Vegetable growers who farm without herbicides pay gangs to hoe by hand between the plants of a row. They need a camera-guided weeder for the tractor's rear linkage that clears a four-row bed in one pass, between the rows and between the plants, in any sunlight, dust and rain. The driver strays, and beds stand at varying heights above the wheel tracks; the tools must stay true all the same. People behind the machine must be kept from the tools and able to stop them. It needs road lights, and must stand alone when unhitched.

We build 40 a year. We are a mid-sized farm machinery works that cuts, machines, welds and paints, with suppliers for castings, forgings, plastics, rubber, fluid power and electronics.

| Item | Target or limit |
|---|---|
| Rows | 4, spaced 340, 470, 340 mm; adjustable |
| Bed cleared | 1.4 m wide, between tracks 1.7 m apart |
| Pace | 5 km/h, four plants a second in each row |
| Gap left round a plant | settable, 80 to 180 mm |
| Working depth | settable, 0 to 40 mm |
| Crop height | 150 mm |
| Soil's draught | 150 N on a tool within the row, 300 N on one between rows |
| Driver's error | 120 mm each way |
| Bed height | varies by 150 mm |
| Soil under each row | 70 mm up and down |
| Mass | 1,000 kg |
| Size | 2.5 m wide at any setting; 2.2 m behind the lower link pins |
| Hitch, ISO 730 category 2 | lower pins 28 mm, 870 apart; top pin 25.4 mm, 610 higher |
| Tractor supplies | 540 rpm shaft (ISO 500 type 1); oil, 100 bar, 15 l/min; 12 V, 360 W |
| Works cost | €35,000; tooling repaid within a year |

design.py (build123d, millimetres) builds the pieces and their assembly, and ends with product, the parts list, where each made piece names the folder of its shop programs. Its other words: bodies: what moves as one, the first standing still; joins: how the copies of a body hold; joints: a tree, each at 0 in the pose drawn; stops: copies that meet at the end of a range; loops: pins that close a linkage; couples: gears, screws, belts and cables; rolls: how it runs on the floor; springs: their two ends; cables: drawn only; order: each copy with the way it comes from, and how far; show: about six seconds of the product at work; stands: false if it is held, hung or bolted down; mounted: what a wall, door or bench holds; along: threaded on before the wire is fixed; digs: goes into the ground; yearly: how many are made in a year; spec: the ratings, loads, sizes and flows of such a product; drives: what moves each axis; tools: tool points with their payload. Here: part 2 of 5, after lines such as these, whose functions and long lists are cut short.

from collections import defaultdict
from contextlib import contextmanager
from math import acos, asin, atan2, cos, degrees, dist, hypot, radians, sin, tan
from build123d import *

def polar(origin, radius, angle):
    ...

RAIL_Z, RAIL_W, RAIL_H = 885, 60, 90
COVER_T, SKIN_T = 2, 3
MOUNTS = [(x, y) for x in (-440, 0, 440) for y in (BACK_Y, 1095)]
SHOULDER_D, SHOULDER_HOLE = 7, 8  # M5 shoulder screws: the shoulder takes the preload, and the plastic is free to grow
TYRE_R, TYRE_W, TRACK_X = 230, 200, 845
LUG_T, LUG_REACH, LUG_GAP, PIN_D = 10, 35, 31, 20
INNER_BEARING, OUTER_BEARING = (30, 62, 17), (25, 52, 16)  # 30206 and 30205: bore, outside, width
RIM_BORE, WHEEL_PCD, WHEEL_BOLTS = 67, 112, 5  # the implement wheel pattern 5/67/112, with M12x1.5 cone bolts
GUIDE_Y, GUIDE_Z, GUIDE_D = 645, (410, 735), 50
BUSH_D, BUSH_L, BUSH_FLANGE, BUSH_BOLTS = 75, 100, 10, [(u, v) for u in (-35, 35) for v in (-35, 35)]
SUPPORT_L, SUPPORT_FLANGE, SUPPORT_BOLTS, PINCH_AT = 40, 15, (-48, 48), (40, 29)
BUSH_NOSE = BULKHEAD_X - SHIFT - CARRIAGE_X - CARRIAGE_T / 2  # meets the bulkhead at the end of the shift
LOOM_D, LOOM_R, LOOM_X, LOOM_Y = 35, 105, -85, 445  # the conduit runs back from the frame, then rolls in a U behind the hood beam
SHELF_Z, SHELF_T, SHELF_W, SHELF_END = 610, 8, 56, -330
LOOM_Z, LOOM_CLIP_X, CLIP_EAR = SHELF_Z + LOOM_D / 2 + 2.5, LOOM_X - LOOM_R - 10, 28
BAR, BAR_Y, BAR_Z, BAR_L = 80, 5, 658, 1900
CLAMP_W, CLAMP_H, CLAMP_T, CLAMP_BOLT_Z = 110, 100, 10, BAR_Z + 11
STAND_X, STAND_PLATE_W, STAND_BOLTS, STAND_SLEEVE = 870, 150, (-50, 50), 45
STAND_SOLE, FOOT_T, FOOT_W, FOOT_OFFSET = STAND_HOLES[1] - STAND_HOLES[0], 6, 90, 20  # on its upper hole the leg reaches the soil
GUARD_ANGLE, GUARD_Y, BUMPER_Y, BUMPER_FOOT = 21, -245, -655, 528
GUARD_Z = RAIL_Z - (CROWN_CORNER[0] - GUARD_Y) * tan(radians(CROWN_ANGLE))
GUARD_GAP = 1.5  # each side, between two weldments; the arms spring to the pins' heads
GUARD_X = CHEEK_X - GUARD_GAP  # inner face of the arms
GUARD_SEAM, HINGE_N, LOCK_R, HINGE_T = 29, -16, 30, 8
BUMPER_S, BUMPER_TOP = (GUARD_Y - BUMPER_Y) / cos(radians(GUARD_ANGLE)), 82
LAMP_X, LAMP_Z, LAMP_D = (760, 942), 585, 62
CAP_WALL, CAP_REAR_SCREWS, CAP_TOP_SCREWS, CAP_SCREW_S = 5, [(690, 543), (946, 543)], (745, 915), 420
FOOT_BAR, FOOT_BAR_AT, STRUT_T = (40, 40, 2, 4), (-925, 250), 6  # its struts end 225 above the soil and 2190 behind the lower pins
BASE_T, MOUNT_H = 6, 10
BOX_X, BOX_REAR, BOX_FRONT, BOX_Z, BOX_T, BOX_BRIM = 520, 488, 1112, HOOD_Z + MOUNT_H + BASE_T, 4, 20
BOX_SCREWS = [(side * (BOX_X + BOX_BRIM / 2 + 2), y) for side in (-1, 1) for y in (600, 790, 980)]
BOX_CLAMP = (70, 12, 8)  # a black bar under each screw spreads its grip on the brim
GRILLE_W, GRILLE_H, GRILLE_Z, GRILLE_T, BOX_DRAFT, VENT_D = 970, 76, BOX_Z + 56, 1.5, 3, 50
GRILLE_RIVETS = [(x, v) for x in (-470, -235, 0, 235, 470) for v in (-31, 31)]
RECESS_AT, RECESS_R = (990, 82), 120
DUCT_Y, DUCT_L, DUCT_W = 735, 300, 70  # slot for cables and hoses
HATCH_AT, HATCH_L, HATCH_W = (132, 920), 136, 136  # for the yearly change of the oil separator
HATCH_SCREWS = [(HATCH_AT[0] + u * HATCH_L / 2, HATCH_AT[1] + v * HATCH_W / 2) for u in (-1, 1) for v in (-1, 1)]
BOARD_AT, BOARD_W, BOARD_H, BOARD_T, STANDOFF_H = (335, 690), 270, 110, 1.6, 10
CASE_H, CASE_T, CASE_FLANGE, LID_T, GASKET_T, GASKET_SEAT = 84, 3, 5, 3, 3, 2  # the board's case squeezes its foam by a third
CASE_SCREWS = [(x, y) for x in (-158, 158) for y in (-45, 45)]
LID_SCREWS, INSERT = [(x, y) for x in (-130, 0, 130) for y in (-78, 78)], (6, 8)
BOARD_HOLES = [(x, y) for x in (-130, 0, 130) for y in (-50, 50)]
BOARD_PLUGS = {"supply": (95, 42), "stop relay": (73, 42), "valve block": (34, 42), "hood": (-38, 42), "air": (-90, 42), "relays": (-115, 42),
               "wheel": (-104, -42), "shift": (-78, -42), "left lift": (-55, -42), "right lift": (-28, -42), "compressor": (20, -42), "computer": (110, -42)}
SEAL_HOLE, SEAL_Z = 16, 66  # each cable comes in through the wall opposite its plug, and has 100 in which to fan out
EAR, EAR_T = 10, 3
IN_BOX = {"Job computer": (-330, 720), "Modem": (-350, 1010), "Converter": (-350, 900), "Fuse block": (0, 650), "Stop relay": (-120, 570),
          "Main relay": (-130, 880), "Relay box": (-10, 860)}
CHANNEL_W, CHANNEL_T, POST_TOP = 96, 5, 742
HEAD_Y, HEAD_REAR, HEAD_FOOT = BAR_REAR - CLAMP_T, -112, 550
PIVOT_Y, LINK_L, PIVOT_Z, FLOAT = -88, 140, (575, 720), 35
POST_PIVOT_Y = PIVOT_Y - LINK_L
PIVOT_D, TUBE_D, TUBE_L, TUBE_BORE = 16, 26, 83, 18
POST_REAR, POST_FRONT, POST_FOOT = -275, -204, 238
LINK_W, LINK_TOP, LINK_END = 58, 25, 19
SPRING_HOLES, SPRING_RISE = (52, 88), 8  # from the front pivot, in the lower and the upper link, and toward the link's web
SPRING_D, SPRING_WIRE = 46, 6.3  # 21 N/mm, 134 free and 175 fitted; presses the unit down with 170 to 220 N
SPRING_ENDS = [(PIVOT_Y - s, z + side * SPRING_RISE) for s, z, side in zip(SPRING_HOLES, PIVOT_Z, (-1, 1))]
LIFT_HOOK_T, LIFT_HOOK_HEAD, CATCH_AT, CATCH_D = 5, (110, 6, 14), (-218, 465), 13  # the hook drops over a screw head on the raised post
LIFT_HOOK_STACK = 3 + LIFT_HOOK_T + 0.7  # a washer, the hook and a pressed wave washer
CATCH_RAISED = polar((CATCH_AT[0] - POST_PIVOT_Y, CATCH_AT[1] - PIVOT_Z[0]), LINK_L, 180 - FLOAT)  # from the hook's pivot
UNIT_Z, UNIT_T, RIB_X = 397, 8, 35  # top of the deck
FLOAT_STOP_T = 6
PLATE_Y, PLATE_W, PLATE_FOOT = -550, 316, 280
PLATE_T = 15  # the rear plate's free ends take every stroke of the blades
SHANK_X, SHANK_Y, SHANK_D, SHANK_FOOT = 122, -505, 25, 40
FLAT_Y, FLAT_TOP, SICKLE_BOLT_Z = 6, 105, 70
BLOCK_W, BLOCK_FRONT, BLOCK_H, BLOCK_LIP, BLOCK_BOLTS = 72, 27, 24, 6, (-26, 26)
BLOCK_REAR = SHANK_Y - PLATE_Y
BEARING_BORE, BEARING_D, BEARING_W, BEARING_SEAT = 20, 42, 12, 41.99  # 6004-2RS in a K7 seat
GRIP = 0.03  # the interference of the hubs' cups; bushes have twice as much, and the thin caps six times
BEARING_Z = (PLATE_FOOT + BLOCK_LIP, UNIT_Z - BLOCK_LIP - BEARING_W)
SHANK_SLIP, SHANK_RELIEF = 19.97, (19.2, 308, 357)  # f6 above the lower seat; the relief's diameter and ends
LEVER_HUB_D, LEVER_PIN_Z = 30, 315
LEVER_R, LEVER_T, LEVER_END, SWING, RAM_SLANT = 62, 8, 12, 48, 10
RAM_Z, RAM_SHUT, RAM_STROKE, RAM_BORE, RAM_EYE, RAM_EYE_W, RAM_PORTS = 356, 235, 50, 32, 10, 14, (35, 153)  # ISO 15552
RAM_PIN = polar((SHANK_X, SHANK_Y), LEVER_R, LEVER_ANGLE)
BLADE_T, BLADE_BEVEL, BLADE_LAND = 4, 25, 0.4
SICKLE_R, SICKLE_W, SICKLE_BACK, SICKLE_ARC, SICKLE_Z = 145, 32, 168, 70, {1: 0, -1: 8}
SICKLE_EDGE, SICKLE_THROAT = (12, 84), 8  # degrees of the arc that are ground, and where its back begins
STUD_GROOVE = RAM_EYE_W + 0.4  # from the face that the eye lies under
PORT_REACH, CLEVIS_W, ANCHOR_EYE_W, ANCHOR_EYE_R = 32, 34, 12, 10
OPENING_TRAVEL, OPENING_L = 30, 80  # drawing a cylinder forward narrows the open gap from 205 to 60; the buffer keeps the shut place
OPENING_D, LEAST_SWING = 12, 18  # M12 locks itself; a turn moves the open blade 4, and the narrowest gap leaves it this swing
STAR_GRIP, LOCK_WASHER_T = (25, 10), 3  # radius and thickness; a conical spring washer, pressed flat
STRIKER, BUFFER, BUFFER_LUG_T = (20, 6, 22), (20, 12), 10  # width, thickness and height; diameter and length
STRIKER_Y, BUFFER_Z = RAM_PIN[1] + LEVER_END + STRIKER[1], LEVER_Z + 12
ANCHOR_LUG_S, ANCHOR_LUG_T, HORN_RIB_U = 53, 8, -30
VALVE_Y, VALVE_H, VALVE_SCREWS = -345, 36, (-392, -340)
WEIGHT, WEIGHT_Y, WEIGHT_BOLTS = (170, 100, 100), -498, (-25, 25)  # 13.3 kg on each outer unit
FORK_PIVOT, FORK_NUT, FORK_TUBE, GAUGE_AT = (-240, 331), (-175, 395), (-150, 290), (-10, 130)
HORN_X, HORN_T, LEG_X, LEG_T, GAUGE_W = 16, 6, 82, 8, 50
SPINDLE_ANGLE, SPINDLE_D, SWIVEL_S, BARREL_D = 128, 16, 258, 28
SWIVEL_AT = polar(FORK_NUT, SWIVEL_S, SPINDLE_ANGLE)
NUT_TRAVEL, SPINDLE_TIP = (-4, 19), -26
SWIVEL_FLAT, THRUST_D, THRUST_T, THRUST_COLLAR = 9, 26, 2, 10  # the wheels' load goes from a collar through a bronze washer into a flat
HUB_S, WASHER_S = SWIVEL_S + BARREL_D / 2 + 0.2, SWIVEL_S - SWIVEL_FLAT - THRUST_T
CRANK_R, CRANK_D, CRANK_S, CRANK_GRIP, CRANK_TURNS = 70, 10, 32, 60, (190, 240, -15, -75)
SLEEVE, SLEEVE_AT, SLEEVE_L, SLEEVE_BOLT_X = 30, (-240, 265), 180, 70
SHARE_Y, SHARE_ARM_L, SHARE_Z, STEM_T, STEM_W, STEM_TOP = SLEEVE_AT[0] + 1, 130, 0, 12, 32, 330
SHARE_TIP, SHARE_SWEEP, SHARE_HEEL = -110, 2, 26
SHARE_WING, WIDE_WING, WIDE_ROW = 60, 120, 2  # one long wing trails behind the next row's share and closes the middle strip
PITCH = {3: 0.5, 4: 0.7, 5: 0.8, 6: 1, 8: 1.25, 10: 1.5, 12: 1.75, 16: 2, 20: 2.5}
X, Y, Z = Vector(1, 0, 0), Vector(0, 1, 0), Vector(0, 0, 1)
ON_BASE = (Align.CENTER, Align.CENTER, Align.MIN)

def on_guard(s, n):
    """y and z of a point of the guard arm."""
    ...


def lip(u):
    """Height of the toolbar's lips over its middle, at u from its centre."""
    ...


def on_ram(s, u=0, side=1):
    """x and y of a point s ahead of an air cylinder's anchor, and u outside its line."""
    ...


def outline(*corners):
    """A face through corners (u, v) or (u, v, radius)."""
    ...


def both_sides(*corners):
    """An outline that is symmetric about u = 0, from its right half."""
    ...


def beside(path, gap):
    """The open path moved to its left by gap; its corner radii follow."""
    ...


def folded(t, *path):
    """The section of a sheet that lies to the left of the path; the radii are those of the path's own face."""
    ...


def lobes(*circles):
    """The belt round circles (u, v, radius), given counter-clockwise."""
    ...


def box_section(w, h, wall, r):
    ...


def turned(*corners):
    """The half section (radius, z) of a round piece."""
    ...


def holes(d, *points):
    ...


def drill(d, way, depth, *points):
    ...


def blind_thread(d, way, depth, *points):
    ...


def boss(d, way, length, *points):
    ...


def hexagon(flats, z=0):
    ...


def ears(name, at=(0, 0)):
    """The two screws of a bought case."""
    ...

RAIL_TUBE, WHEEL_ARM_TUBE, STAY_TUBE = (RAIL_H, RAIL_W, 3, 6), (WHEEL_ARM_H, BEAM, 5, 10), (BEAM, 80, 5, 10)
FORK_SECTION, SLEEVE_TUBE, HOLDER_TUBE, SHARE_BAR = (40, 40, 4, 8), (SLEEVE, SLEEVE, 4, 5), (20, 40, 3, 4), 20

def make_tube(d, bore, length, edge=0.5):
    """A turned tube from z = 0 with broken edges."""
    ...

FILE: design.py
def make_stand_foot():
    with BuildPart() as foot:
        with BuildSketch():
            with Locations((FOOT_OFFSET, 0)):  # away from the outer gauge wheel
                RectangleRounded(FOOT_W, 110, 12)
            holes(10, (0, 0))  # drain
        extrude(amount=FOOT_T)
    return foot.part


# ---------------------------------------------------------------- guard

def make_guard_arm():
    """Its top is z = 0 and it runs toward -y; the end is mitred upright."""
    end, lean = BUMPER_S - SKIN_T / cos(radians(GUARD_ANGLE)), RAIL_H * tan(radians(GUARD_ANGLE))
    with BuildPart() as arm:
        extrude(Pos(0, 0, -RAIL_H / 2) * (Plane.ZX * box_section(*RAIL_TUBE)), -500)
        extrude(Plane.YZ * outline((-GUARD_SEAM, 0), (-end, 0), (-end - lean, -RAIL_H), (-GUARD_SEAM, -RAIL_H)), RAIL_W, both=True, mode=Mode.INTERSECT)
    return arm.part


def make_hinge_plate():
    with BuildPart() as plate:
        with BuildSketch(Plane.YZ):
            add(outline((50, 0, 12), (-110, 0, 4), (-110, -84, 10), (10, -84, 20), (50, -38, 20)))
            holes(PIVOT_D, (0, HINGE_N))
            holes(12, (LOCK_R, HINGE_N))
        extrude(amount=HINGE_T / 2, both=True)
    return plate.part


def make_guard_gusset():
    rear = BUMPER_TOP - BUMPER_S - 15
    with BuildPart() as gusset:
        with BuildSketch():
            add(outline((GUARD_X, -114), (GUARD_X - 18, -114, 4), (782, rear), (GUARD_X, rear)))
            add(outline((922, -215, 5), (850, rear + 45, 5), (922, rear + 45, 8)), mode=Mode.SUBTRACT)
        extrude(amount=SKIN_T / 2, both=True)
    return gusset.part


def make_guard_strut():
    """Lapped on the guard arm's inner wall, it passes under the bumper and closes the foot bar's end."""
    (y, z), reach = FOOT_BAR_AT, FOOT_BAR[0] / 2 + 5
    with BuildPart() as strut:
        extrude(Plane.YZ * outline((*on_guard(280, -20), 10), (*on_guard(365, -20), 10), (-579, 505, 30), (y - reach, z + 35, 15),
                                   (y - reach, z - reach, 15), (y + 35, z - reach, 15), (-499, 455, 40)), STRUT_T / 2, both=True)
    return strut.part


def make_foot_bar():
    """Keeps feet back from the open blades."""
    with BuildPart() as bar:
        extrude(Plane.YZ * box_section(*FOOT_BAR), GUARD_X - STRUT_T, both=True)
    return bar.part


def make_bumper():
    top, bend = on_guard(BUMPER_S, 0), 2 * SKIN_T
    section = folded(SKIN_T, on_guard(BUMPER_S - BUMPER_TOP, 0), (*top, bend), (BUMPER_Y, BUMPER_FOOT, bend), (BUMPER_Y + 60, BUMPER_FOOT))
    with BuildPart() as bumper:
        extrude(Plane.YZ * section, GUARD_X, both=True)
        with BuildSketch(Plane.XZ.offset(-BUMPER_Y)):  # ears that close the arms' ends
            add(both_sides((GUARD_X + RAIL_W - 2, BUMPER_FOOT + 8, 3), (GUARD_X + RAIL_W - 2, top[1] - 8, 3)))
        extrude(amount=-SKIN_T)
        for side in (-1, 1):
            drill(10.5, Y, SKIN_T, *[(side * x, BUMPER_Y, LAMP_Z) for x in LAMP_X])
            drill(5.5, Y, SKIN_T, *[(side * x, BUMPER_Y, z) for x, z in CAP_REAR_SCREWS])
            drill(5.5, -GUARD_UP, SKIN_T, *[(side * x, *on_guard(CAP_SCREW_S, 0)) for x in CAP_TOP_SCREWS])
    return bumper.part


GUARD_UP = Vector(0, *polar((0, 0), 1, 90 + GUARD_ANGLE))
GUARD_PLANE = Plane((0, GUARD_Y, GUARD_Z), x_dir=X, z_dir=GUARD_UP)


def make_lamp_housing(side):
    inner, outer, rear, front = GUARD_X + RAIL_W + 0.5, GUARD_X + RAIL_W + 0.5 + CAP_WALL, BUMPER_Y - CAP_WALL, 335
    peak = BUMPER_S + CAP_WALL * tan(radians(45 - GUARD_ANGLE / 2))
    with BuildPart() as housing:
        with BuildSketch(Plane.YZ):
            add(outline(on_guard(front, CAP_WALL), (*on_guard(peak, CAP_WALL), 7), (rear, 514, 4), (rear + 22, 514, 6), (on_guard(front, 0)[0], 575, 10)))
        extrude(amount=outer)
        with BuildSketch(Plane.XZ):
            add(outline((742, 680), (652, 514), (775, 514), (790, 527), (888, 527), (903, 514), (outer, 514), (outer, 680)))
        extrude(amount=-rear, mode=Mode.INTERSECT)
        fillet(housing.faces().sort_by(Axis.X)[-1].edges().filter_by(lambda e: e.center().Y < rear + 5 and e.center().Z > 530 or e.center().Z > 635), 4)
        with BuildSketch(Plane.YZ):  # room for the guard
            add(outline(on_guard(front - 50, 0), (*on_guard(BUMPER_S, 0), 3), (BUMPER_Y, 500), (-500, 500)))
        extrude(amount=inner, mode=Mode.SUBTRACT)
        with BuildSketch(GUARD_PLANE):
            add(outline((700, -front + 10), (700, -408), (878, -408, 10), (945, -front + 10)))
        extrude(amount=2 * CAP_WALL, both=True, mode=Mode.SUBTRACT)
        with BuildSketch(GUARD_PLANE.offset(CAP_WALL)):
            with Locations(*[(x, -378) for x in (942, 966, 990)]):
                SlotOverall(72, 6, rotation=55)
        extrude(amount=-2, mode=Mode.SUBTRACT)
        with BuildSketch(Plane.XZ.offset(-rear)):
            with Locations(*[(x, 578) for x in (825, 850, 875)]):
                SlotOverall(60, 5, rotation=62)
        extrude(amount=-1.5, mode=Mode.SUBTRACT)
        drill(LAMP_D + 1.5, Y, CAP_WALL, *[(x, rear, LAMP_Z) for x in LAMP_X])
        drill(SHOULDER_HOLE, Y, CAP_WALL, *[(x, rear, z) for x, z in CAP_REAR_SCREWS])
        drill(SHOULDER_HOLE, GUARD_UP, CAP_WALL, *[(x, *on_guard(CAP_SCREW_S, 0)) for x in CAP_TOP_SCREWS])
        if side < 0:
            mirror(about=Plane.YZ, mode=Mode.REPLACE)
    return housing.part


def make_right_lamp_housing():
    return make_lamp_housing(1)


def make_left_lamp_housing():
    return make_lamp_housing(-1)


# ---------------------------------------------------------------- top box

BOX_LEAN = tan(radians(BOX_DRAFT))
GRILLE_PLANE = Plane((0, BOX_REAR + (GRILLE_Z - BOX_Z) * BOX_LEAN, GRILLE_Z), x_dir=X, z_dir=(0, -1, BOX_LEAN))


def box_form(inset):
    """The top box as a solid on z = 0, less inset all round."""
    under, edge = -10, 14
    crest = [(BOX_FRONT, under), (BOX_FRONT - 8, 120, 250), (BOX_FRONT - 30, 208, 60), (790, 208, 950), (BOX_REAR + 112 * BOX_LEAN, 112, edge + 4), (BOX_REAR + under * BOX_LEAN, under)]
    valley = [(BOX_FRONT + 20, 133), (1072, 187, 30), (800, 192, 2000), (620, 176)]
    with BuildPart() as form:
        extrude(Plane.YZ * outline(*beside(crest, inset)), BOX_X + 5, both=True)
        extrude(Plane.XZ * both_sides((BOX_X - inset - under * BOX_LEAN, under), (BOX_X - inset - 220 * BOX_LEAN, 220)), -BOX_FRONT, mode=Mode.INTERSECT)
        flanks = [face for face in form.faces() if abs(face.normal_at().X) > 0.9]
        fillet([e for face in flanks for e in face.edges() if e.center().Z > under + 1], edge - inset)
        with BuildPart(mode=Mode.SUBTRACT):  # the sunk middle between two shoulders
            loft([Plane.XY.offset(z - inset) * both_sides((x - 75 + 0.3 * inset, 620), (x + 0.3 * inset, BOX_FRONT + 20)) for x, z in ((270, 130), (415, 220))], ruled=True)
            extrude(Plane.YZ * outline(*beside(valley, inset), (620, 230), (BOX_FRONT + 20, 230)), BOX_X, both=True, mode=Mode.INTERSECT)
        with BuildSketch(Plane((0, *RECESS_AT), x_dir=X, z_dir=-Y)):  # a recess behind the mast
            add(outline(*beside([(160, RECESS_R + 30), (85, RECESS_R, 40), (-85, RECESS_R, 40), (-160, RECESS_R + 30)], inset)))
        revolve(axis=Axis((0, *RECESS_AT), -X), revolution_arc=90, mode=Mode.SUBTRACT)
    return form.part


def brim(*radius):
    return both_sides((BOX_X + BOX_BRIM, BOX_REAR - 12, *radius), (BOX_X + BOX_BRIM, BOX_FRONT + 12, *radius))


def box_on_plate(inset):
    """The form, blended into a plate that reaches past the brim."""
    level = BOX_T - inset
    with BuildPart() as form:
        add(box_form(inset))
        extrude(Plane.XY.offset(level) * both_sides((BOX_X + 80, BOX_REAR - 80), (BOX_X + 80, BOX_FRONT + 80)), -30)
        fillet(form.faces().filter_by_position(Axis.Z, level - 0.1, level + 0.1).sort_by(SortBy.AREA)[-1].inner_wires()[0].edges(), 6 + inset)
    return form.part


def make_top_box():
    with BuildPart() as box:
        add(box_on_plate(0))
        add(box_on_plate(BOX_T), mode=Mode.SUBTRACT)
        extrude(brim(), RAIL_Z, mode=Mode.INTERSECT)
        drill(SHOULDER_HOLE, Z, BOX_T, *[(*p, 0) for p in BOX_SCREWS])
        with BuildSketch(Plane(GRILLE_PLANE.origin - Z * BOX_Z, X, GRILLE_PLANE.z_dir)):
            with GridLocations(56, 0, 16, 1):  # the electronics breathe through the grille
                Circle(VENT_D / 2)
            with Locations(*GRILLE_RIVETS):
                Circle(2.1)
        extrude(amount=2 * BOX_T, both=True, mode=Mode.SUBTRACT)
    return box.part


def make_box_clamp():
    length, width, height = BOX_CLAMP
    with BuildPart() as clamp:
        with BuildSketch():
            SlotOverall(length, width, rotation=90)
        extrude(amount=height)
        fillet(clamp.faces().sort_by(Axis.Z)[-1].edges(), 1.5)
        drill(SHOULDER_D + 0.4, Z, height, (0, 0, 0))
    return clamp.part


def make_grille():
    with BuildPart() as grille:
        with BuildSketch():
            RectangleRounded(GRILLE_W, GRILLE_H, 6)
            holes(4.2, *GRILLE_RIVETS)
            for side in (-1, 1):  # the slots lean toward the middle
                with Locations((side * 227, 0)), GridLocations(15, 0, 29, 1):
                    SlotOverall(48, 8, rotation=90 + 25 * side, mode=Mode.SUBTRACT)
        extrude(amount=GRILLE_T)
    return grille.part


def make_box_base():
    with BuildPart() as base:
        with BuildSketch():
            add(brim(6))
            holes(6.6, *MOUNTS)
            holes(5, *BOX_SCREWS, *HATCH_SCREWS, *[p for name, at in IN_BOX.items() for p in ears(name, at)], *[(BOARD_AT[0] + x, BOARD_AT[1] + y) for x, y in CASE_SCREWS])
            holes(3, *[(BOARD_AT[0] + x, BOARD_AT[1] + y) for x, y in BOARD_HOLES])
            with Locations((0, DUCT_Y)):
                SlotOverall(DUCT_L, DUCT_W, mode=Mode.SUBTRACT)
            with Locations(HATCH_AT):
                RectangleRounded(HATCH_L, HATCH_W, 30, mode=Mode.SUBTRACT)
        extrude(amount=-BASE_T)
    return base.part


def make_service_lid():
    with BuildPart() as lid:
        with BuildSketch():
            with Locations(HATCH_AT):
                RectangleRounded(HATCH_L + 20, HATCH_W + 20, 10)
            holes(6.6, *HATCH_SCREWS)
        extrude(amount=COVER_T)
    return lid.part


def make_driver_board():
    with BuildPart() as board:
        with BuildSketch():
            Rectangle(BOARD_W, BOARD_H)
            holes(3.2, *BOARD_HOLES)
        extrude(amount=BOARD_T)
    return board.part


def round_board(margin):
    with BuildSketch() as face:
        RectangleRounded(BOARD_W + 2 * margin, BOARD_H + 2 * margin, margin + 1)
    return face.sketch


def lid_outline():
    with BuildSketch() as face:
        add(round_board(15))
        with Locations(*[(x, 0) for x, y in LID_SCREWS if y > 0]):
            SlotOverall(2 * LID_SCREWS[-1][1] + 18, 18, rotation=90)
    return face.sketch


def make_board_case():
    """Keeps dust and wash water off the driver board. The cables pass its walls, and are wired to their plugs inside."""
    with BuildPart() as case:
        extrude(round_board(3 + CASE_T), CASE_H)
        with BuildSketch():
            add(round_board(15))
            with Locations(*[(0, y) for x, y in CASE_SCREWS if x > 0]):
                SlotOverall(2 * CASE_SCREWS[-1][0] + 16, 16)
            holes(SHOULDER_HOLE, *CASE_SCREWS)
        extrude(amount=CASE_FLANGE)
        extrude(Plane.XY.offset(CASE_H) * lid_outline(), -CASE_FLANGE)
        boss(16, -Z, INSERT[1] + 2, *[(*p, CASE_H) for p in LID_SCREWS])
        extrude(round_board(3), CASE_H, mode=Mode.SUBTRACT)
        for z in (0, CASE_H - GASKET_SEAT):
            extrude(Plane.XY.offset(z) * (round_board(12.5) - round_board(5.5)), GASKET_SEAT, mode=Mode.SUBTRACT)
        drill(INSERT[0], -Z, INSERT[1] + 2, *[(*p, CASE_H) for p in LID_SCREWS])
        for plug in BOARD_PLUGS:
            at, out = board_entry(plug)
            drill(SEAL_HOLE, -out, CASE_T, at)
    return case.part


def board_entry(plug):
    """Where the plug's cable meets the outside of the case, and the way out."""
    x, y = BOARD_PLUGS[plug]
    out = -Y if y > 0 else Y
    return Vector(x, 0, SEAL_Z) + out * (BOARD_H / 2 + 3 + CASE_T), out


def make_board_lid():
    """No cable passes it, so it lifts off with all plugs in."""
    with BuildPart() as lid:
        with BuildSketch():
            add(lid_outline())
            holes(5.5, *LID_SCREWS)
        extrude(amount=LID_T)
    return lid.part


def make_lid_gasket():
    with BuildPart() as gasket:
        extrude(round_board(12) - round_board(6), GASKET_T)
    return gasket.part


# ---------------------------------------------------------------- row unit: head and parallelogram

def make_clamp_plate():
    with BuildPart() as plate:
        with BuildSketch(Plane.XZ):
            RectangleRounded(CLAMP_W, CLAMP_H, 5)
            holes(17, (0, CLAMP_BOLT_Z - BAR_Z))
        extrude(amount=CLAMP_T)
    return plate.part


HOOK_U, HOOK_H, WEDGE_U, JAW_W = (24, BAR / 2), 20, (23, 38), 100  # u: back from the toolbar's centre


def make_clamp_hook():
    with BuildPart() as hook:
        extrude(Plane.YZ * outline(*[(-u, -lip(u)) for u in HOOK_U], *[(-u, HOOK_H - lip(u)) for u in HOOK_U[::-1]]), JAW_W / 2, both=True)
    return hook.part


def make_wedge_plate():
    with BuildPart() as wedge:
        extrude(Plane.YZ * outline(*[(-u, lip(u)) for u in WEDGE_U], *[(-u, HOOK_H - lip(u)) for u in WEDGE_U[::-1]]), JAW_W / 2, both=True)
        drill(16, Y, WEDGE_U[1] - WEDGE_U[0], (0, -WEDGE_U[1], CLAMP_BOLT_Z - BAR_Z))
    return wedge.part


def pivot_holes(*points):
    """A pivot pin fits the right flange, and is bolted to the left."""
    drill(PIVOT_D, X, CHANNEL_W / 2, *[(0, *p) for p in points])
    drill(12.5, -X, CHANNEL_W / 2, *[(0, *p) for p in points])


def make_head():
    half, bend = CHANNEL_W / 2, 2 * CHANNEL_T
    with BuildPart() as head:
        extrude(folded(CHANNEL_T, (half, HEAD_REAR), (half, HEAD_Y, bend), (-half, HEAD_Y, bend), (-half, HEAD_REAR)), POST_TOP)
        with BuildSketch(Plane.YZ):
            add(outline((HEAD_Y, HEAD_FOOT), (HEAD_Y, POST_TOP), (HEAD_REAR, POST_TOP, 18), (HEAD_REAR, HEAD_FOOT, 18)))
        extrude(amount=half, both=True, mode=Mode.INTERSECT)
        pivot_holes(*[(PIVOT_Y, z) for z in PIVOT_Z])
        drill(17, -Y, CHANNEL_T, (0, HEAD_Y, CLAMP_BOLT_Z))
    return head.part


def make_link():
    """The front pivot is at the origin."""
    half, top, end, t = LINK_W / 2, LINK_TOP, LINK_END, 3
    with BuildPart() as link:
        extrude(Plane.XZ.offset(-end) * folded(t, (half, -end), (half, top, 2 * t), (-half, top, 2 * t), (-half, -end)), LINK_L + 2 * end)
        with BuildSketch(Plane.YZ):
            add(outline((end, top), (-LINK_L - end, top), (-LINK_L - end, -end, end - 1), (end, -end, end - 1)))
            holes(TUBE_D + 0.2, (0, 0), (-LINK_L, 0))
            holes(10.3, *[(-s, SPRING_RISE) for s in SPRING_HOLES])
        extrude(amount=half, both=True, mode=Mode.INTERSECT)
    return link.part


def make_pivot_tube():
    return make_tube(TUBE_D, TUBE_BORE, TUBE_L)


def make_shoulder_bolt(d, shank, thread, reach, flats):
    """Hexagon head above z = 0; a relief behind the shoulder, then the thread."""
    r, t, root, head = d / 2 - 0.03, thread / 2, thread / 2 - 0.8 * PITCH[thread], 0.4 * flats
    relief, tip = -shank - 1.6 * PITCH[thread], -shank - reach
    with BuildPart() as bolt:
        extrude(hexagon(flats), head)
        revolve(turned((0, head), (flats / 2, head), (flats, head - flats / 2), (flats, 0), (0, 0)), mode=Mode.INTERSECT)
        revolve(turned((0, 0), (r, 0), (r, 0.3 - shank), (r - 0.3, -shank), (root, -shank), (root, relief), (t, relief), (t, tip + t - root), (root, tip), (0, tip)))
    return bolt.part


def make_pivot_pin():
    return make_shoulder_bolt(PIVOT_D, CHANNEL_W - CHANNEL_T, 12, 22, 22)


def make_hook_pin():
    return make_shoulder_bolt(PIVOT_D, CHANNEL_W - CHANNEL_T + LIFT_HOOK_STACK, 12, 22, 22)


def make_lift_hook():
    """Holds the unit up for the road, or to leave a row out. It points along x; its notch opens toward -y."""
    with BuildPart() as hook:
        with BuildSketch():
            add(lobes((0, 0, 16), (120, -8, 4), LIFT_HOOK_HEAD))
            holes(PIVOT_D + 0.3, (0, 0))
            with Locations((hypot(*CATCH_RAISED), CATCH_D / 2)):
                RectangleRounded(CATCH_D + 3, 40, 3, align=(Align.CENTER, Align.MAX), mode=Mode.SUBTRACT)
        extrude(amount=LIFT_HOOK_T)
    return hook.part


def make_guard_pin():
    return make_shoulder_bolt(PIVOT_D, HINGE_T + GUARD_GAP + 0.5, 12, 18, 22)


def make_float_stop():
    """Welded between the post's flanges; the links strike its edges at the ends of their travel."""
    rise, slant = (POST_FRONT - POST_PIVOT_Y) * tan(radians(FLOAT)), cos(radians(FLOAT))
    low, high = PIVOT_Z[0] + rise + LINK_END / slant, PIVOT_Z[1] - rise - LINK_END / slant
    with BuildPart() as plate:
        with BuildSketch(Plane.XZ):
            add(both_sides((CHANNEL_W / 2 - CHANNEL_T, low), (CHANNEL_W / 2 - CHANNEL_T, high)))
        extrude(amount=FLOAT_STOP_T)
    return plate.part

# ---------------------------------------------------------------- row unit: carrier

def make_post():
    half, bend = CHANNEL_W / 2, 2 * CHANNEL_T
    with BuildPart() as post:
        extrude(folded(CHANNEL_T, (-half, POST_FRONT), (-half, POST_REAR, bend), (half, POST_REAR, bend), (half, POST_FRONT)), POST_TOP)
        with BuildSketch(Plane.YZ):
            add(outline((POST_REAR, POST_FOOT), (POST_FRONT, POST_FOOT, 12), (POST_FRONT, POST_TOP, 18), (POST_REAR, POST_TOP)))
            with Locations(SLEEVE_AT):
                RectangleRounded(SLEEVE + 0.4, SLEEVE + 0.4, SLEEVE_TUBE[3], mode=Mode.SUBTRACT)
        extrude(amount=half, both=True, mode=Mode.INTERSECT)
        pivot_holes(*[(POST_PIVOT_Y, z) for z in PIVOT_Z], FORK_PIVOT)
        drill(8, X, half, (0, *CATCH_AT))
        with BuildSketch(Plane.XZ.offset(-POST_REAR)):  # for the depth spindle
            with Locations((0, 520)):
                SlotOverall(60, THRUST_D + 2, rotation=90)
        extrude(amount=-CHANNEL_T, mode=Mode.SUBTRACT)
    return post.part


def make_deck():
    """Each horn has a slot in which a cylinder's anchor pin is guided and stopped."""
    half, neck, wing, post = PLATE_W / 2, SHANK_X - BLOCK_W / 2 - 8, SHANK_Y + BLOCK_FRONT + 4, CHANNEL_W / 2 + 0.2
    horn = ANCHOR_LUG_S + ANCHOR_LUG_T + 6
    with BuildPart() as deck:
        with BuildSketch():
            add(both_sides((neck, PLATE_Y), (neck, wing, 6), (half, wing, 5), (half, -452, 8), (52, -415, 25), (52, -372, 25), (*on_ram(-20, 20), 25),
                           (*on_ram(horn, 20), 6), (*on_ram(horn, HORN_RIB_U - 7), 6), (post, -252), (post, POST_REAR, 2 * CHANNEL_T)))
            for side in (-1, 1):
                with Locations(on_ram(OPENING_TRAVEL / 2, side=side)):
                    SlotOverall(OPENING_TRAVEL + RAM_EYE, RAM_EYE + 0.4, rotation=90 - side * RAM_SLANT, mode=Mode.SUBTRACT)
            holes(4, *[(0, y) for y in VALVE_SCREWS])
            holes(11, *[(0, WEIGHT_Y + y) for y in WEIGHT_BOLTS])
        extrude(amount=-UNIT_T)
    return deck.part


def make_unit_weight():
    """Presses an outer unit down against the lift of its draught."""
    with BuildPart() as weight:
        Box(*WEIGHT, align=ON_BASE)
        blind_thread(10, Z, 16, *[(0, y, 0) for y in WEIGHT_BOLTS])
    return weight.part


def make_deck_rib():
    with BuildPart() as rib:
        extrude(Plane.YZ * outline((POST_REAR, UNIT_Z), (POST_REAR, 480), (POST_REAR - 10, 480, 4), (-440, UNIT_Z + 8, 4), (-440, UNIT_Z)), HORN_T / 2, both=True)
    return rib.part


def make_deck_gusset():
    """Two of them carry the blades' draught from the rear plate to the post."""
    top = UNIT_Z - UNIT_T
    with BuildPart() as gusset:
        extrude(Plane.YZ * outline((PLATE_Y, top), (PLATE_Y, PLATE_FOOT + 10), (PLATE_Y + 12, PLATE_FOOT + 10, 8), (-450, top - 45, 80), (POST_REAR, top - 45), (POST_REAR, top)), HORN_T / 2, both=True)
    return gusset.part


def make_anchor_lug():
    """The opening screw lies in its slot, along z; the deck is toward +y."""
    top = UNIT_Z - UNIT_T - RAM_Z
    with BuildPart() as lug:
        with BuildSketch():
            add(outline((HORN_RIB_U - HORN_T / 2, top), (HORN_RIB_U - HORN_T / 2, -16, 3), (18, -16, 5), (18, top)))
            with Locations((0, -10)):
                SlotCenterToCenter(20, OPENING_D + 0.5, rotation=90, mode=Mode.SUBTRACT)
        extrude(amount=ANCHOR_LUG_T / 2, both=True)
    return lug.part


def make_anchor_eye():
    """The opening screw is welded to its flat, toward +x."""
    r = ANCHOR_EYE_R
    with BuildPart() as plate:
        with BuildSketch():
            Circle(r)
            add(outline((0, -r), (r, -8), (r, 8), (0, r)))
            holes(RAM_EYE + 0.1, (0, 0))
        extrude(amount=ANCHOR_EYE_W / 2, both=True)
    return plate.part


def make_star_grip():
    r, t = STAR_GRIP
    with BuildPart() as star:
        with BuildSketch() as face:
            Circle(r)
            with PolarLocations(r + 1, 6):
                Circle(r / 3, mode=Mode.SUBTRACT)
            fillet(face.vertices(), 2)
            holes(OPENING_D, (0, 0))
        extrude(amount=t)
    return star.part


def make_buffer_lug():
    """Welded into the corner of deck and gusset; the buffer's stud is at the origin."""
    gusset, deck = RIB_X + HORN_T / 2 - RAM_PIN[0], UNIT_Z - UNIT_T - BUFFER_Z
    with BuildPart() as lug:
        with BuildSketch(Plane.XZ):
            add(outline((gusset, -BUFFER[0] / 2), (13, -BUFFER[0] / 2, 5), (20, deck), (gusset + 5, deck), (gusset, deck - 5)))
            holes(6, (0, 0))
        extrude(amount=BUFFER_LUG_T / 2, both=True)
    return lug.part


def make_horn_rib():
    """Backs the anchor lug, which is at y = 0, under the deck at z = 0."""
    with BuildPart() as rib:
        extrude(Plane.YZ * outline((0, 0), (-90, 0), (-90, -5, 3), (-8, -42, 6), (0, -42)), HORN_T / 2, both=True)
    return rib.part


BLOCK_Z = (PLATE_FOOT + BLOCK_H / 2, UNIT_Z - BLOCK_H / 2)
BLOCK_SCREWS = [(side * SHANK_X + x, z) for side in (-1, 1) for x in BLOCK_BOLTS for z in BLOCK_Z]


def make_rear_plate():
    with BuildPart() as plate:
        with BuildSketch(Plane.XZ):
            add(both_sides((PLATE_W / 2, PLATE_FOOT, 6), (PLATE_W / 2, UNIT_Z, 6)))
            holes(8.5, *BLOCK_SCREWS)
        extrude(amount=PLATE_T)
    return plate.part


def make_swivel_ear():
    with BuildPart() as ear:
        with BuildSketch(Plane.YZ):
            add(lobes((*SWIVEL_AT, 24), (POST_REAR + 30, 540, 40)))
            add(outline((POST_REAR, 450), (0, 450), (0, 650), (POST_REAR, 650)), mode=Mode.SUBTRACT)
            holes(BARREL_D + 0.25, SWIVEL_AT)
        extrude(amount=HORN_T / 2, both=True)
    return ear.part


def clipped_stud(grip):
    """Hangs from z = 0, with a groove for a DIN 6799 clip."""
    r, groove = RAM_EYE / 2 - 0.03, -grip
    return (0, groove - 4), (r - 0.8, groove - 4), (r, groove - 3.2), (r, groove - 1.05), (4, groove - 1.05), (4, groove), (r, groove), (r, 0)


ANCHOR_GRIP = LINK_W + 0.3


def make_anchor_pin():
    """Anchors a cylinder to its opening screw, or a spring to a link."""
    with BuildPart() as part:
        revolve(turned(*clipped_stud(ANCHOR_GRIP), (8, 0), (8, 3), (7, 4), (0, 4)))
    return part.part


def make_eye_stud():
    *stud, (r, _) = clipped_stud(STUD_GROOVE)
    with BuildPart() as part:
        revolve(turned(*stud, (r, LEVER_T - 0.8), (r - 0.8, LEVER_T), (0, LEVER_T)))
    return part.part


def make_share_sleeve():
    with BuildPart() as sleeve:
        extrude(Plane.YZ * box_section(*SLEEVE_TUBE), SLEEVE_L / 2, both=True)
        drill(11, Y, 6, *[(side * SLEEVE_BOLT_X, -SLEEVE / 2, 0) for side in (-1, 1)])
    return sleeve.part


def make_share_arm():
    with BuildPart() as arm:
        Box(SHARE_ARM_L, SHARE_BAR, SHARE_BAR)
    return arm.part


def make_stem_holder():
    with BuildPart() as holder:
        extrude(box_section(*HOLDER_TUBE), 35, both=True)
        drill(11, X, HOLDER_TUBE[0] / 2, (0, 0, 0))
    return holder.part


def make_share_stem():
    rear, front, foot, toe = SHARE_Y - STEM_W / 2, SHARE_Y + STEM_W / 2, SHARE_Z + BLADE_T, SHARE_TIP - 35
    with BuildPart() as stem:
        extrude(Plane.YZ * outline((rear, STEM_TOP, 6), (rear, foot, 65), (toe, foot), (toe, foot + 6), (front, foot + 34, 40), (front, STEM_TOP, 6)), STEM_T / 2, both=True)
    return stem.part


def share_edge(right):
    """The cutting edge, from the end of the right wing to the end of the left."""
    return [(u, SHARE_TIP - SHARE_SWEEP * abs(u)) for u in (right, 0, -SHARE_WING)]


def bevel_section(z):
    """What the wheel takes off a cutting edge at u = 0; the metal lies toward -u."""
    run = (BLADE_T + 1) / tan(radians(BLADE_BEVEL))
    return outline((0, z + BLADE_LAND), (0, z + BLADE_LAND + BLADE_T + 1), (-run, z + BLADE_LAND + BLADE_T + 1))


def make_winged_share(right):
    edge = share_edge(right)
    heels = [[(u, v - SHARE_HEEL, 3), (u - side * 16, v - SHARE_HEEL - 6, 3)] for side, (u, v) in zip((1, -1), edge[::2])]
    with BuildPart() as share:
        extrude(outline(*edge, *heels[1], (0, SHARE_TIP - 88, 8), *heels[0][::-1]), BLADE_T)
        for start, end in zip(edge, edge[1:]):
            way = (Vector(*end) - Vector(*start)).normalized()
            extrude(Plane(start, x_dir=way.cross(Z), z_dir=-way) * bevel_section(0), 400, both=True, mode=Mode.SUBTRACT)
    return share.part


def make_share():
    return make_winged_share(SHARE_WING)


def make_wide_share():
    return make_winged_share(WIDE_WING)


# ---------------------------------------------------------------- row unit: gauge wheels and depth crank

def make_fork_horn():
    with BuildPart() as horn:
        with BuildSketch(Plane.YZ):
            add(lobes((*FORK_PIVOT, 22), (*FORK_TUBE, 36), (*FORK_NUT, 24)))
            holes(TUBE_D + 0.2, FORK_PIVOT)
            holes(BARREL_D + 0.25, FORK_NUT)
            with Locations(FORK_TUBE):
                RectangleRounded(FORK_SECTION[0] + 0.4, FORK_SECTION[1] + 0.4, FORK_SECTION[3], mode=Mode.SUBTRACT)
        extrude(amount=HORN_T / 2, both=True)
    return horn.part


def make_fork_tube():
    with BuildPart() as tube:
        extrude(Plane.YZ * box_section(*FORK_SECTION), LEG_X, both=True)
    return tube.part


def make_fork_leg():
    with BuildPart() as leg:
        with BuildSketch(Plane.YZ):
            add(lobes((*FORK_TUBE, 32), (*GAUGE_AT, 20)))
            holes(12.3, GAUGE_AT)
            holes(8, FORK_TUBE)  # vents the tube
        extrude(amount=LEG_T / 2, both=True)
    return leg.part


def make_barrel(bore):
    """Along z about the origin, with the spindle's hole along x."""
    r, half = BARREL_D / 2, HORN_X + HORN_T + 1
    with BuildPart() as barrel:
        revolve(turned((0, -half), (r - 1, -half), (r, 1 - half), (r, half - 1), (r - 1, half), (0, half)))
        drill(bore, X, BARREL_D, (-r, 0, 0))
    return barrel.part


def make_swivel():
    with BuildPart() as swivel:
        add(make_barrel(SPINDLE_D + 0.1))
        with Locations((-SWIVEL_FLAT, 0, 0)):  # the thrust face
            Box(BARREL_D, BARREL_D, THRUST_D + 2, align=(Align.MAX, Align.CENTER, Align.CENTER), mode=Mode.SUBTRACT)
    return swivel.part


def make_barrel_nut():
    return make_barrel(SPINDLE_D)


CLIP_S = (NUT_TRAVEL[0] - BARREL_D / 2 - 1.35, NUT_TRAVEL[1] + BARREL_D / 2)  # grooves of the two clips that stop the crank
CRANK_SOCKET, CRANK_PIN = 24, 15


def make_depth_spindle():
    """The barrel nut is at z = 0."""
    r, top = SPINDLE_D / 2, HUB_S + CRANK_SOCKET - 1
    grooves = [corner for s in CLIP_S for corner in ((r, s), (6, s), (6, s + 1.35), (r, s + 1.35))]
    rim, foot = THRUST_D / 2, WASHER_S - THRUST_COLLAR
    collar = (r, foot - rim + r), (rim, foot), (rim, WASHER_S), (r, WASHER_S)
    with BuildPart() as spindle:
        revolve(turned((0, SPINDLE_TIP), (r - 1.5, SPINDLE_TIP), (r, SPINDLE_TIP + 1.5), *grooves, *collar, (r, top - 1), (r - 1, top), (0, top)))
        drill(5, Y, SPINDLE_D, (0, -r, HUB_S + CRANK_PIN))
    return spindle.part


def make_crank_hub():
    r, bore, top = TUBE_D / 2, SPINDLE_D / 2 + 0.05, CRANK_S + 10
    with BuildPart() as hub:
        revolve(turned((bore + 0.5, 0), (r - 0.5, 0), (r, 0.5), (r, top - 2), (r - 2, top), (0, top), (0, CRANK_SOCKET), (bore, CRANK_SOCKET), (bore, 0.5)))
        drill(5, Y, TUBE_D, (0, -r, CRANK_PIN))
        drill(CRANK_D + 0.1, X, TUBE_D, (-r, 0, CRANK_S))
    return hub.part


CRANK_BEND, CRANK_TAIL = 20, 12


def make_crank():
    with BuildPart() as crank:
        with BuildLine(Plane.XZ) as path:
            FilletPolyline((-CRANK_TAIL, 0), (CRANK_R, 0), (CRANK_R, CRANK_GRIP), radius=CRANK_BEND)
        with BuildSketch(Plane.YZ.offset(-CRANK_TAIL)):
            Circle(CRANK_D / 2)
        sweep(path=path.line)
    return crank.part


# ---------------------------------------------------------------- row unit: blades

def make_bearing_block():
    """The lip is at z = 0 and the bolted face at -y."""
    seat, lip_bore = BEARING_SEAT / 2, 18
    with BuildPart() as block:
        extrude(both_sides((BLOCK_W / 2, -BLOCK_REAR), (BLOCK_W / 2, BLOCK_FRONT, 12)), BLOCK_H)
        revolve(turned((0, 0), (lip_bore, 0), (lip_bore, BLOCK_LIP), (seat, BLOCK_LIP), (seat, BLOCK_H - 0.5), (seat + 0.5, BLOCK_H), (0, BLOCK_H)), mode=Mode.SUBTRACT)
        blind_thread(8, Y, 17, *[(x, -BLOCK_REAR, BLOCK_H / 2) for x in BLOCK_BOLTS])
    return block.part


SHANK_TOP = BEARING_Z[1] + BEARING_W - 0.5


def make_shank():
    """The lower bearing slides down to its own seat, and is pressed only there. A bolt clamps the upper one against the lever's hub."""
    r, seat, slip = SHANK_D / 2, BEARING_BORE / 2 + 0.005, SHANK_SLIP / 2  # k5 and f6
    (waist, low, high), seat_top = SHANK_RELIEF, BEARING_Z[0] + BEARING_W
    with BuildPart() as shank:
        revolve(turned((0, SHANK_FOOT), (r - 1, SHANK_FOOT), (r, SHANK_FOOT + 1), (r, BEARING_Z[0]), (seat, BEARING_Z[0]), (seat, seat_top - 1), (slip, seat_top),
                       (slip, low), (waist / 2, low + 2), (waist / 2, high - 2), (slip, high), (slip, SHANK_TOP - 1), (slip - 1, SHANK_TOP), (0, SHANK_TOP)))
        blind_thread(8, -Z, 20, (0, 0, SHANK_TOP))
        extrude(both_sides((r, -FLAT_Y), (r, -r - 1)), FLAT_TOP, mode=Mode.SUBTRACT)
        drill(10, Y, SHANK_D, (0, -r, SICKLE_BOLT_Z))
        drill(6, Y, SHANK_D, (0, -r, LEVER_PIN_Z))
    return shank.part


def make_lever_hub():
    """Its ends bear on the inner rings only."""
    r, bore, low, high = LEVER_HUB_D / 2, BEARING_BORE / 2, BEARING_Z[0] + BEARING_W, BEARING_Z[1]
    with BuildPart() as hub:
        revolve(turned((bore + 0.5, low), (r - 2, low), (r, low + 2), (r, high - 2), (r - 2, high), (bore + 0.5, high), (bore, high - 0.5), (bore, low + 0.5)))
        drill(6, Y, LEVER_HUB_D, (0, -r, LEVER_PIN_Z))
    return hub.part


def make_lever():
    """Its end has a flat for the striker on each side, so that it serves left and right."""
    slant = 90 - SWING / 2
    tip, heel = (polar(polar((LEVER_R, 0), LEVER_END, slant), STRIKER[0] / 2, slant + turn) for turn in (-90, 90))
    with BuildPart() as lever:
        with BuildSketch():
            Circle(23)
            add(outline((0, -23), (heel[0], -heel[1]), (tip[0], -tip[1]), tip, heel, (0, 23)))
            holes(LEVER_HUB_D + 0.2, (0, 0))
            holes(RAM_EYE, (LEVER_R, 0))
        extrude(amount=LEVER_T)
    return lever.part


def make_striker():
    """Meets the buffer when the blade is shut, wherever the cylinder's anchor is set."""
    width, t, height = STRIKER
    with BuildPart() as striker:
        with BuildSketch(Plane.XZ):
            add(both_sides((width / 2, 0), (width / 2, height, 4)))
        extrude(amount=t)
    return striker.part


def make_sickle(side):
    """About the shank's axis. The blade sweeps back and toward the row; its convex edge cuts. Open, it stays within 155 of its row."""
    z, half, bend, centre = SICKLE_Z[side], 18, 3 * BLADE_T, (0, -SICKLE_BACK)
    root, inner = -FLAT_Y - BLADE_T - bend, SICKLE_R - SICKLE_W
    with BuildPart() as sickle:
        extrude(Plane.YZ * folded(BLADE_T, (root - 1, z), (-FLAT_Y, z, bend + BLADE_T), (-FLAT_Y, FLAT_TOP)), half, both=True)
        with BuildSketch(Plane.XY.offset(z)):
            with BuildLine():
                heel, throat = polar(centre, SICKLE_R, 90 + degrees(asin(half / SICKLE_R))), polar(centre, inner, 90 + SICKLE_THROAT)
                tip = [polar(centre, r, 90 + SICKLE_ARC) for r in (SICKLE_R, inner)]
                Polyline(throat, (half, root - 2), (half, root), (-half, root), heel)
                edge = RadiusArc(heel, tip[0], -SICKLE_R)
                TangentArc(*tip, tangent=edge % 1)
                RadiusArc(tip[1], throat, inner)
            make_face()
        extrude(amount=BLADE_T)
        outward = Vector(*polar((0, 0), 1, 90 + SICKLE_EDGE[0]))
        ground = Plane(Vector(*centre) + outward * SICKLE_R, x_dir=outward, z_dir=outward.cross(Z)) * bevel_section(z)
        revolve(ground, Axis((*centre, 0), Z), SICKLE_EDGE[1] - SICKLE_EDGE[0], mode=Mode.SUBTRACT)
        drill(10.5, -Y, BLADE_T, (0, -FLAT_Y, SICKLE_BOLT_Z))
        if side < 0:
            mirror(about=Plane.YZ, mode=Mode.REPLACE)
    return sickle.part


def make_right_sickle():
    return make_sickle(1)


def make_left_sickle():
    return make_sickle(-1)


# ---------------------------------------------------------------- standard parts

HEXAGONS = {5: (8, 3.5, 4.7, 6.2), 6: (10, 4, 5.2, 7), 8: (13, 5.3, 6.8, 9.2), 10: (16, 6.4, 8.4, 11.4), 12: (18, 7.5, 10.8, 14.4), 16: (24, 10, 14.8, 19.6), 20: (30, 12.5, 18, 24)}  # flats, head, nut, lock nut


def chamfered_hexagon(flats, height):
    with BuildPart() as part:
        extrude(hexagon(flats), height)
        r, edge = flats / 2, 0.062 * flats
        revolve(turned((0, 0), (r, 0), (1.16 * r, edge), (1.16 * r, height - edge), (r, height), (0, height)), mode=Mode.INTERSECT)
    return part.part


def shank_section(d, length):
    return turned((0, 0), (d / 2, 0), (d / 2, 0.5 - length), (d / 2 - 0.5, -length), (0, -length))


def make_bolt(d, length):
    with BuildPart() as bolt:
        add(chamfered_hexagon(*HEXAGONS[d][:2]))
        revolve(shank_section(d, length))
    return bolt.part


def make_button_screw(d, length):
    r, height = 0.95 * d, 0.55 * d
    with BuildPart() as screw:
        revolve(turned((0, 0), (r, 0), (r, 0.25 * height), (0.42 * r, height), (0, height)))
        revolve(shank_section(d, length))
        extrude(hexagon(0.6 * d, height), -0.35 * d, mode=Mode.SUBTRACT)
    return screw.part


def make_shoulder_screw(shoulder, thread):
    with BuildPart() as screw:
        revolve(turned((0, 2.7), (5.5, 2.7, 0.8), (5.5, 0), (SHOULDER_D / 2, 0), (SHOULDER_D / 2, -shoulder), (0, -shoulder)))
        revolve(shank_section(5, shoulder + thread))
        with Locations((0, 0, 2.7)):
            Box(11, 1.2, 2.6, mode=Mode.SUBTRACT)
    return screw.part


def make_rivet(d, grip):
    r, brim, head = d / 2, 0.875 * d, 0.6 * d
    with BuildPart() as rivet:
        revolve(turned((0, head), (brim - 0.8, head, 2), (brim, 0), (r, 0), (r, -grip), (brim, -grip), (brim - 0.8, -grip - head, 2), (0, -grip - head)))
    return rivet.part


def make_cap_screw(d, length):
    with BuildPart() as screw:
        Cylinder({3: 2.75, 4: 3.5, 8: CATCH_D / 2}[d], d, align=ON_BASE)
        revolve(shank_section(d, length))
        extrude(hexagon(0.78 * d, d), -0.55 * d, mode=Mode.SUBTRACT)
    return screw.part


def make_nut(d, flats, height):
    with BuildPart() as nut:
        add(chamfered_hexagon(flats, height))
        Hole(d / 2)
    return nut.part


def make_square_nut(d, flats, height):
    with BuildPart() as nut:
        Box(flats, flats, height, align=ON_BASE)
        Hole(d / 2)
    return nut.part


def make_lock_nut(d):
    flats, _, body, height = HEXAGONS[d]
    with BuildPart() as nut:
        add(chamfered_hexagon(flats, body))
        revolve(turned((0, body), (0.47 * flats, body), (0.4 * flats, height), (0, height)))
        Hole(d / 2)
    return nut.part


def make_ring(d, bore, length):
    with BuildPart() as ring:
        Cylinder(d / 2, length, align=ON_BASE)
        Hole(bore / 2)
    return ring.part


def make_clip(groove, d, t, mouth):
    """Open toward +x."""
    with BuildPart() as clip:
        with BuildSketch():
            Circle(d / 2)
            holes(groove, (0, 0))
            Rectangle(d, mouth, align=(Align.MIN, Align.CENTER), mode=Mode.SUBTRACT)
        extrude(amount=t)
    return clip.part


def make_spring_pin(d, length):
    with BuildPart() as pin:
        revolve(turned((d / 4, -length / 2), (d / 2 - 0.4, -length / 2), (d / 2, 1 - length / 2), (d / 2, length / 2 - 1), (d / 2 - 0.4, length / 2), (d / 4, length / 2)))
    return pin.part


def make_flanged_bush(bore, d, length, flange, t):
    """The flange stands on z = 0."""
    with BuildPart() as bush:
        revolve(turned((bore / 2, t), (flange / 2, t), (flange / 2, 0), (d / 2, 0), (d / 2, t - length), (bore / 2, t - length)))
    return bush.part


def make_taper_cone(bore, d, width):
    with BuildPart() as cone:
        revolve(turned((bore / 2, 0), (0.35 * d, 0), (0.42 * d, width - 3), (0.36 * d, width - 3), (0.36 * d, width), (bore / 2, width)))
    return cone.part


def make_taper_cup(d, width):
    with BuildPart() as cup:
        revolve(turned((0.35 * d + 0.1, 0), (d / 2, 0), (d / 2, width - 3), (0.42 * d + 0.1, width - 3)))
    return cup.part


def make_hub_cap():
    """Its bead stands on z = 0, and its skirt grips the hub's bore."""
    r, t = (OUTER_BEARING[1] + 5 * GRIP) / 2, 1.2
    with BuildPart() as cap:
        revolve(turned((0, 22), (r - 1, 22, 6), (r, 2), (r + 2.5, 2), (r + 2.5, 0), (r, 0), (r, -9), (r - t, -9), (r - t, 2), (r - 1 - t, 22 - t, 5), (0, 22 - t)))
    return cap.part


def make_wheel_bolt():
    """Its 60 degree cone ends at z = 0."""
    with BuildPart() as bolt:
        with Locations((0, 0, 4.3)):
            add(chamfered_hexagon(17, 11))
        revolve(turned((0, 0), (6, 0), (8.5, 4.3), (0, 4.3)))
        revolve(shank_section(12, 18))
    return bolt.part


def make_spring_cotter(d):
    """The straight leg lies along y through a pin of diameter d; the bent leg grips the pin."""
    with BuildPart() as cotter:
        with BuildLine() as path:
            FilletPolyline((0, -26), (0, 52), (22, 52), (22, 30), (9, 18), (d / 2 + 1.9, 6), (d / 2 + 1.9, -6), (d / 2 - 1.5, -16), (d / 2 + 3, -26), radius=5)
        with BuildSketch(Plane.XZ.offset(26)):
            Circle(2)
        sweep(path=path.line)
    return cotter.part


def make_stand_pin():  # its two balls, 14.4 across, are drawn as one low bead
    grip = STAND_SLEEVE + 0.1
    with BuildPart() as pin:
        revolve(turned((0, 22), (13, 22, 2), (13, 17), (8, 12), (8, 4), (10, 2), (10, 0), (6, 0), (6, -grip), (6.45, -grip), (6.45, -grip - 2), (6, -grip - 4),
                       (6, -grip - 8), (5, -grip - 9), (0, -grip - 9)))
    return pin.part


def make_plunger_body():
    with BuildPart() as body:
        extrude(hexagon(14), 14)
        revolve(shank_section(12, HINGE_T))
        Hole(4.05)
    return body.part


def make_plunger_pin():
    with BuildPart() as pin:
        revolve(turned((0, 34), (10, 34), (12.5, 31), (12.5, 27), (7, 22), (7, 14), (4, 14), (4, -HINGE_T - 6), (3, -HINGE_T - 7), (0, -HINGE_T - 7)))
    return pin.part


def make_opening_screw():
    r = OPENING_D / 2
    with BuildPart() as screw:
        revolve(turned((0, 0), (r, 0), (r, OPENING_L - 1), (r - 1, OPENING_L), (0, OPENING_L)))
    return screw.part


def make_down_spring():  # the coils are drawn as a plain tube
    """As fitted, from the middle of one pin at the origin to the other on z. The pins lie along x."""
    r, wire, length = (SPRING_D - SPRING_WIRE) / 2, SPRING_WIRE / 2, dist(*SPRING_ENDS)
    centre = r - wire - RAM_EYE / 2  # of a hook
    start = centre + r
    with BuildPart() as spring:
        revolve(turned((r - wire - 0.1, start), (r + wire + 0.1, start), (r + wire + 0.1, length - start), (r - wire - 0.1, length - start)))
        for z, way in ((centre, -1), (length - centre, 1)):
            with BuildSketch(Plane.XY.offset(z)) as section:
                with Locations((0, way * r)):
                    Circle(wire)
            revolve(axis=Axis((0, 0, z), X), revolution_arc=180)
            extrude(section.sketch, -way * r)
    return spring.part


def make_buffer():
    with BuildPart() as buffer:
        revolve(turned((0, 0), (BUFFER[0] / 2, 0), (BUFFER[0] / 2, BUFFER[1], 2), (0, BUFFER[1])))
        revolve(shank_section(6, BUFFER_LUG_T))
    return buffer.part


def make_wing_screw():
    with BuildPart() as screw:
        revolve(turned((0, 0), (8, 0), (6.25, 10), (0, 10)))
        extrude(Plane.XZ * both_sides((5, 1), (22, 10, 5), (17, 22, 5), (4, 9)), 1.5, both=True)
        revolve(shank_section(8, 16))
    return screw.part


def make_insert():  # its knurl, which melts into the boss, is left out
    d, length = INSERT
    with BuildPart() as insert:
        revolve(turned((2.5, 0), (d / 2, 0), (d / 2, -length), (2.5, -length)))
    return insert.part


def make_rubber_mount():
    with BuildPart() as mount:
        Cylinder(12.5, MOUNT_H, align=ON_BASE)
        revolve(shank_section(6, 16))
        boss(6, Z, 16, (0, 0, MOUNT_H))
    return mount.part


def make_grommet(hole, t, bore, brim=4):
    r = hole / 2
    with BuildPart() as grommet:
        revolve(turned((bore / 2, -2), (r + brim, -2), (r + brim, 0), (r, 0), (r, t), (r + 1.5, t), (r + 1.5, t + 2), (bore / 2, t + 2)))
    return grommet.part


def make_edge_guard():
    """Round the slot in the box base, whose top is z = 0."""
    with BuildPart() as guard:
        for z, height, reach in ((0, 2, 4), (-BASE_T, BASE_T, 0), (-BASE_T - 2, 2, 1.5)):
            with BuildSketch(Plane.XY.offset(z)):
                SlotOverall(DUCT_L + 2 * reach, DUCT_W + 2 * reach)
                SlotOverall(DUCT_L - 5, DUCT_W - 5, mode=Mode.SUBTRACT)
            extrude(amount=height)
    return guard.part


# ---------------------------------------------------------------- bought units

def make_tyre():
    half = TYRE_W / 2
    with BuildPart() as tyre:
        revolve(turned((102, 18 - half), (150, -half, 60), (TYRE_R, 4 - half, 45), (TYRE_R, half - 4, 45), (150, half, 60), (102, half - 18)))
        for z in (-40, -14, 14, 40):
            revolve(turned((TYRE_R - 7, z - 3), (TYRE_R + 1, z - 4), (TYRE_R + 1, z + 4), (TYRE_R - 7, z + 3)), mode=Mode.SUBTRACT)
    return tyre.part


def make_rim():
    half = TYRE_W / 2 - 18
    with BuildPart() as rim:
        revolve(turned((RIM_BORE / 2, 0), (98, 0), (98, -half), (102, -half), (102, half), (98, half), (98, 4), (RIM_BORE / 2, 4)))
        with Locations((0, 0, 4)), PolarLocations(WHEEL_PCD / 2, WHEEL_BOLTS):
            CounterSinkHole(6.5, 8, counter_sink_angle=60)
    return rim.part


def make_gauge_wheel():
    r, half = GAUGE_AT[1], GAUGE_W / 2
    with BuildPart() as wheel:
        revolve(turned((9.05, -half), (24, -half), (30, -8), (r - 38, -8), (r - 32, -half, 4), (r, -half, 16), (r, half, 16), (r - 32, half, 4), (r - 38, 8),
                       (30, 8), (24, half), (9.05, half)))
        with PolarLocations(62, 6):
            Hole(6)
    return wheel.part


def make_gauge_sleeve():
    half = GAUGE_W / 2
    with BuildPart() as sleeve:
        revolve(turned((6.1, -half - 5), (13, -half - 5), (13, -half - 0.1), (9, -half - 0.1), (9, half + 0.1), (13, half + 0.1), (13, half + 2), (6.1, half + 2)))
    return sleeve.part


def make_guide_bush():
    """The flange stands on z = 0. A wiper sits in each end, and the grease nipple points toward +x."""
    with BuildPart() as bush:
        with BuildSketch():
            RectangleRounded(92, 92, 10)
            holes(9, *BUSH_BOLTS)
        extrude(amount=BUSH_FLANGE)
        boss(BUSH_D, -Z, BUSH_L, (0, 0, BUSH_NOSE))
        boss(7, X, 14, (BUSH_D / 2 - 1, 0, BUSH_NOSE - 12))
        drill(GUIDE_D + 0.1, -Z, BUSH_L, (0, 0, BUSH_NOSE))
    return bush.part


def make_shaft_support():
    """The flange stands on z = 0; a screw draws the slit hub shut."""
    with BuildPart() as support:
        with BuildSketch():
            add(lobes((SUPPORT_BOLTS[0], 0, 13), (0, -1, 35), (SUPPORT_BOLTS[1], 0, 13), (0, 1, 35)))
            holes(13.5, *[(x, 0) for x in SUPPORT_BOLTS])
        extrude(amount=SUPPORT_FLANGE)
        Cylinder(34, SUPPORT_L, align=ON_BASE)
        with Locations((0, 36, SUPPORT_FLANGE + 3)):
            Box(30, 24, SUPPORT_L - SUPPORT_FLANGE - 3, align=ON_BASE)
        with Locations((0, 36, 0)):
            Box(2, 26, SUPPORT_L, align=ON_BASE, mode=Mode.SUBTRACT)
        drill(8, X, 15, (-15, *PINCH_AT))
        drill(9, X, 15, (0, *PINCH_AT))
        drill(GUIDE_D, Z, SUPPORT_L, (0, 0, 0))
    return support.part


def make_loom_clip():
    """Its ear lies on z = 0 and points toward +x; the conduit runs along y."""
    r, centre = LOOM_D / 2, LOOM_Z - SHELF_Z
    with BuildPart() as clip:
        boss(2 * centre, Y, 20, (0, -10, centre))
        Box(CLIP_EAR + 8, 20, EAR_T, align=(Align.MIN, Align.CENTER, Align.MIN))
        drill(2 * r, Y, 20, (0, -10, centre))
        drill(5.5, Z, EAR_T, (CLIP_EAR, 0, 0))
    return clip.part


def eye(r, width, bore, z):
    """A cylinder's eye, with its pin along x."""
    boss(2 * r, X, width, (-width / 2, 0, z))
    drill(bore, X, width, (-width / 2, 0, z))


PISTON, OIL_ROOM, OIL_PORT = 25, 45, 17


def oil_ports(stroke):
    return OIL_ROOM + 5, OIL_ROOM + stroke + PISTON - 5


def make_oil_barrel(bore, stroke):
    """The base eye is at the origin; the ports face +y."""
    r, end = bore / 2, OIL_ROOM + stroke + PISTON
    with BuildPart() as barrel:
        revolve(turned((0, 18), (12, 18), (12, 29), (r + 5, 32), (r + 5, end + 45), (r + 2, end + 48), (12.55, end + 48), (12.55, end), (r, end), (r, OIL_ROOM), (0, OIL_ROOM)))
        eye(21, LUG_GAP - 1, PIN_D, 0)
        boss(20, Y, OIL_PORT - 2, *[(0, r + 2, s) for s in oil_ports(stroke)])
    return barrel.part
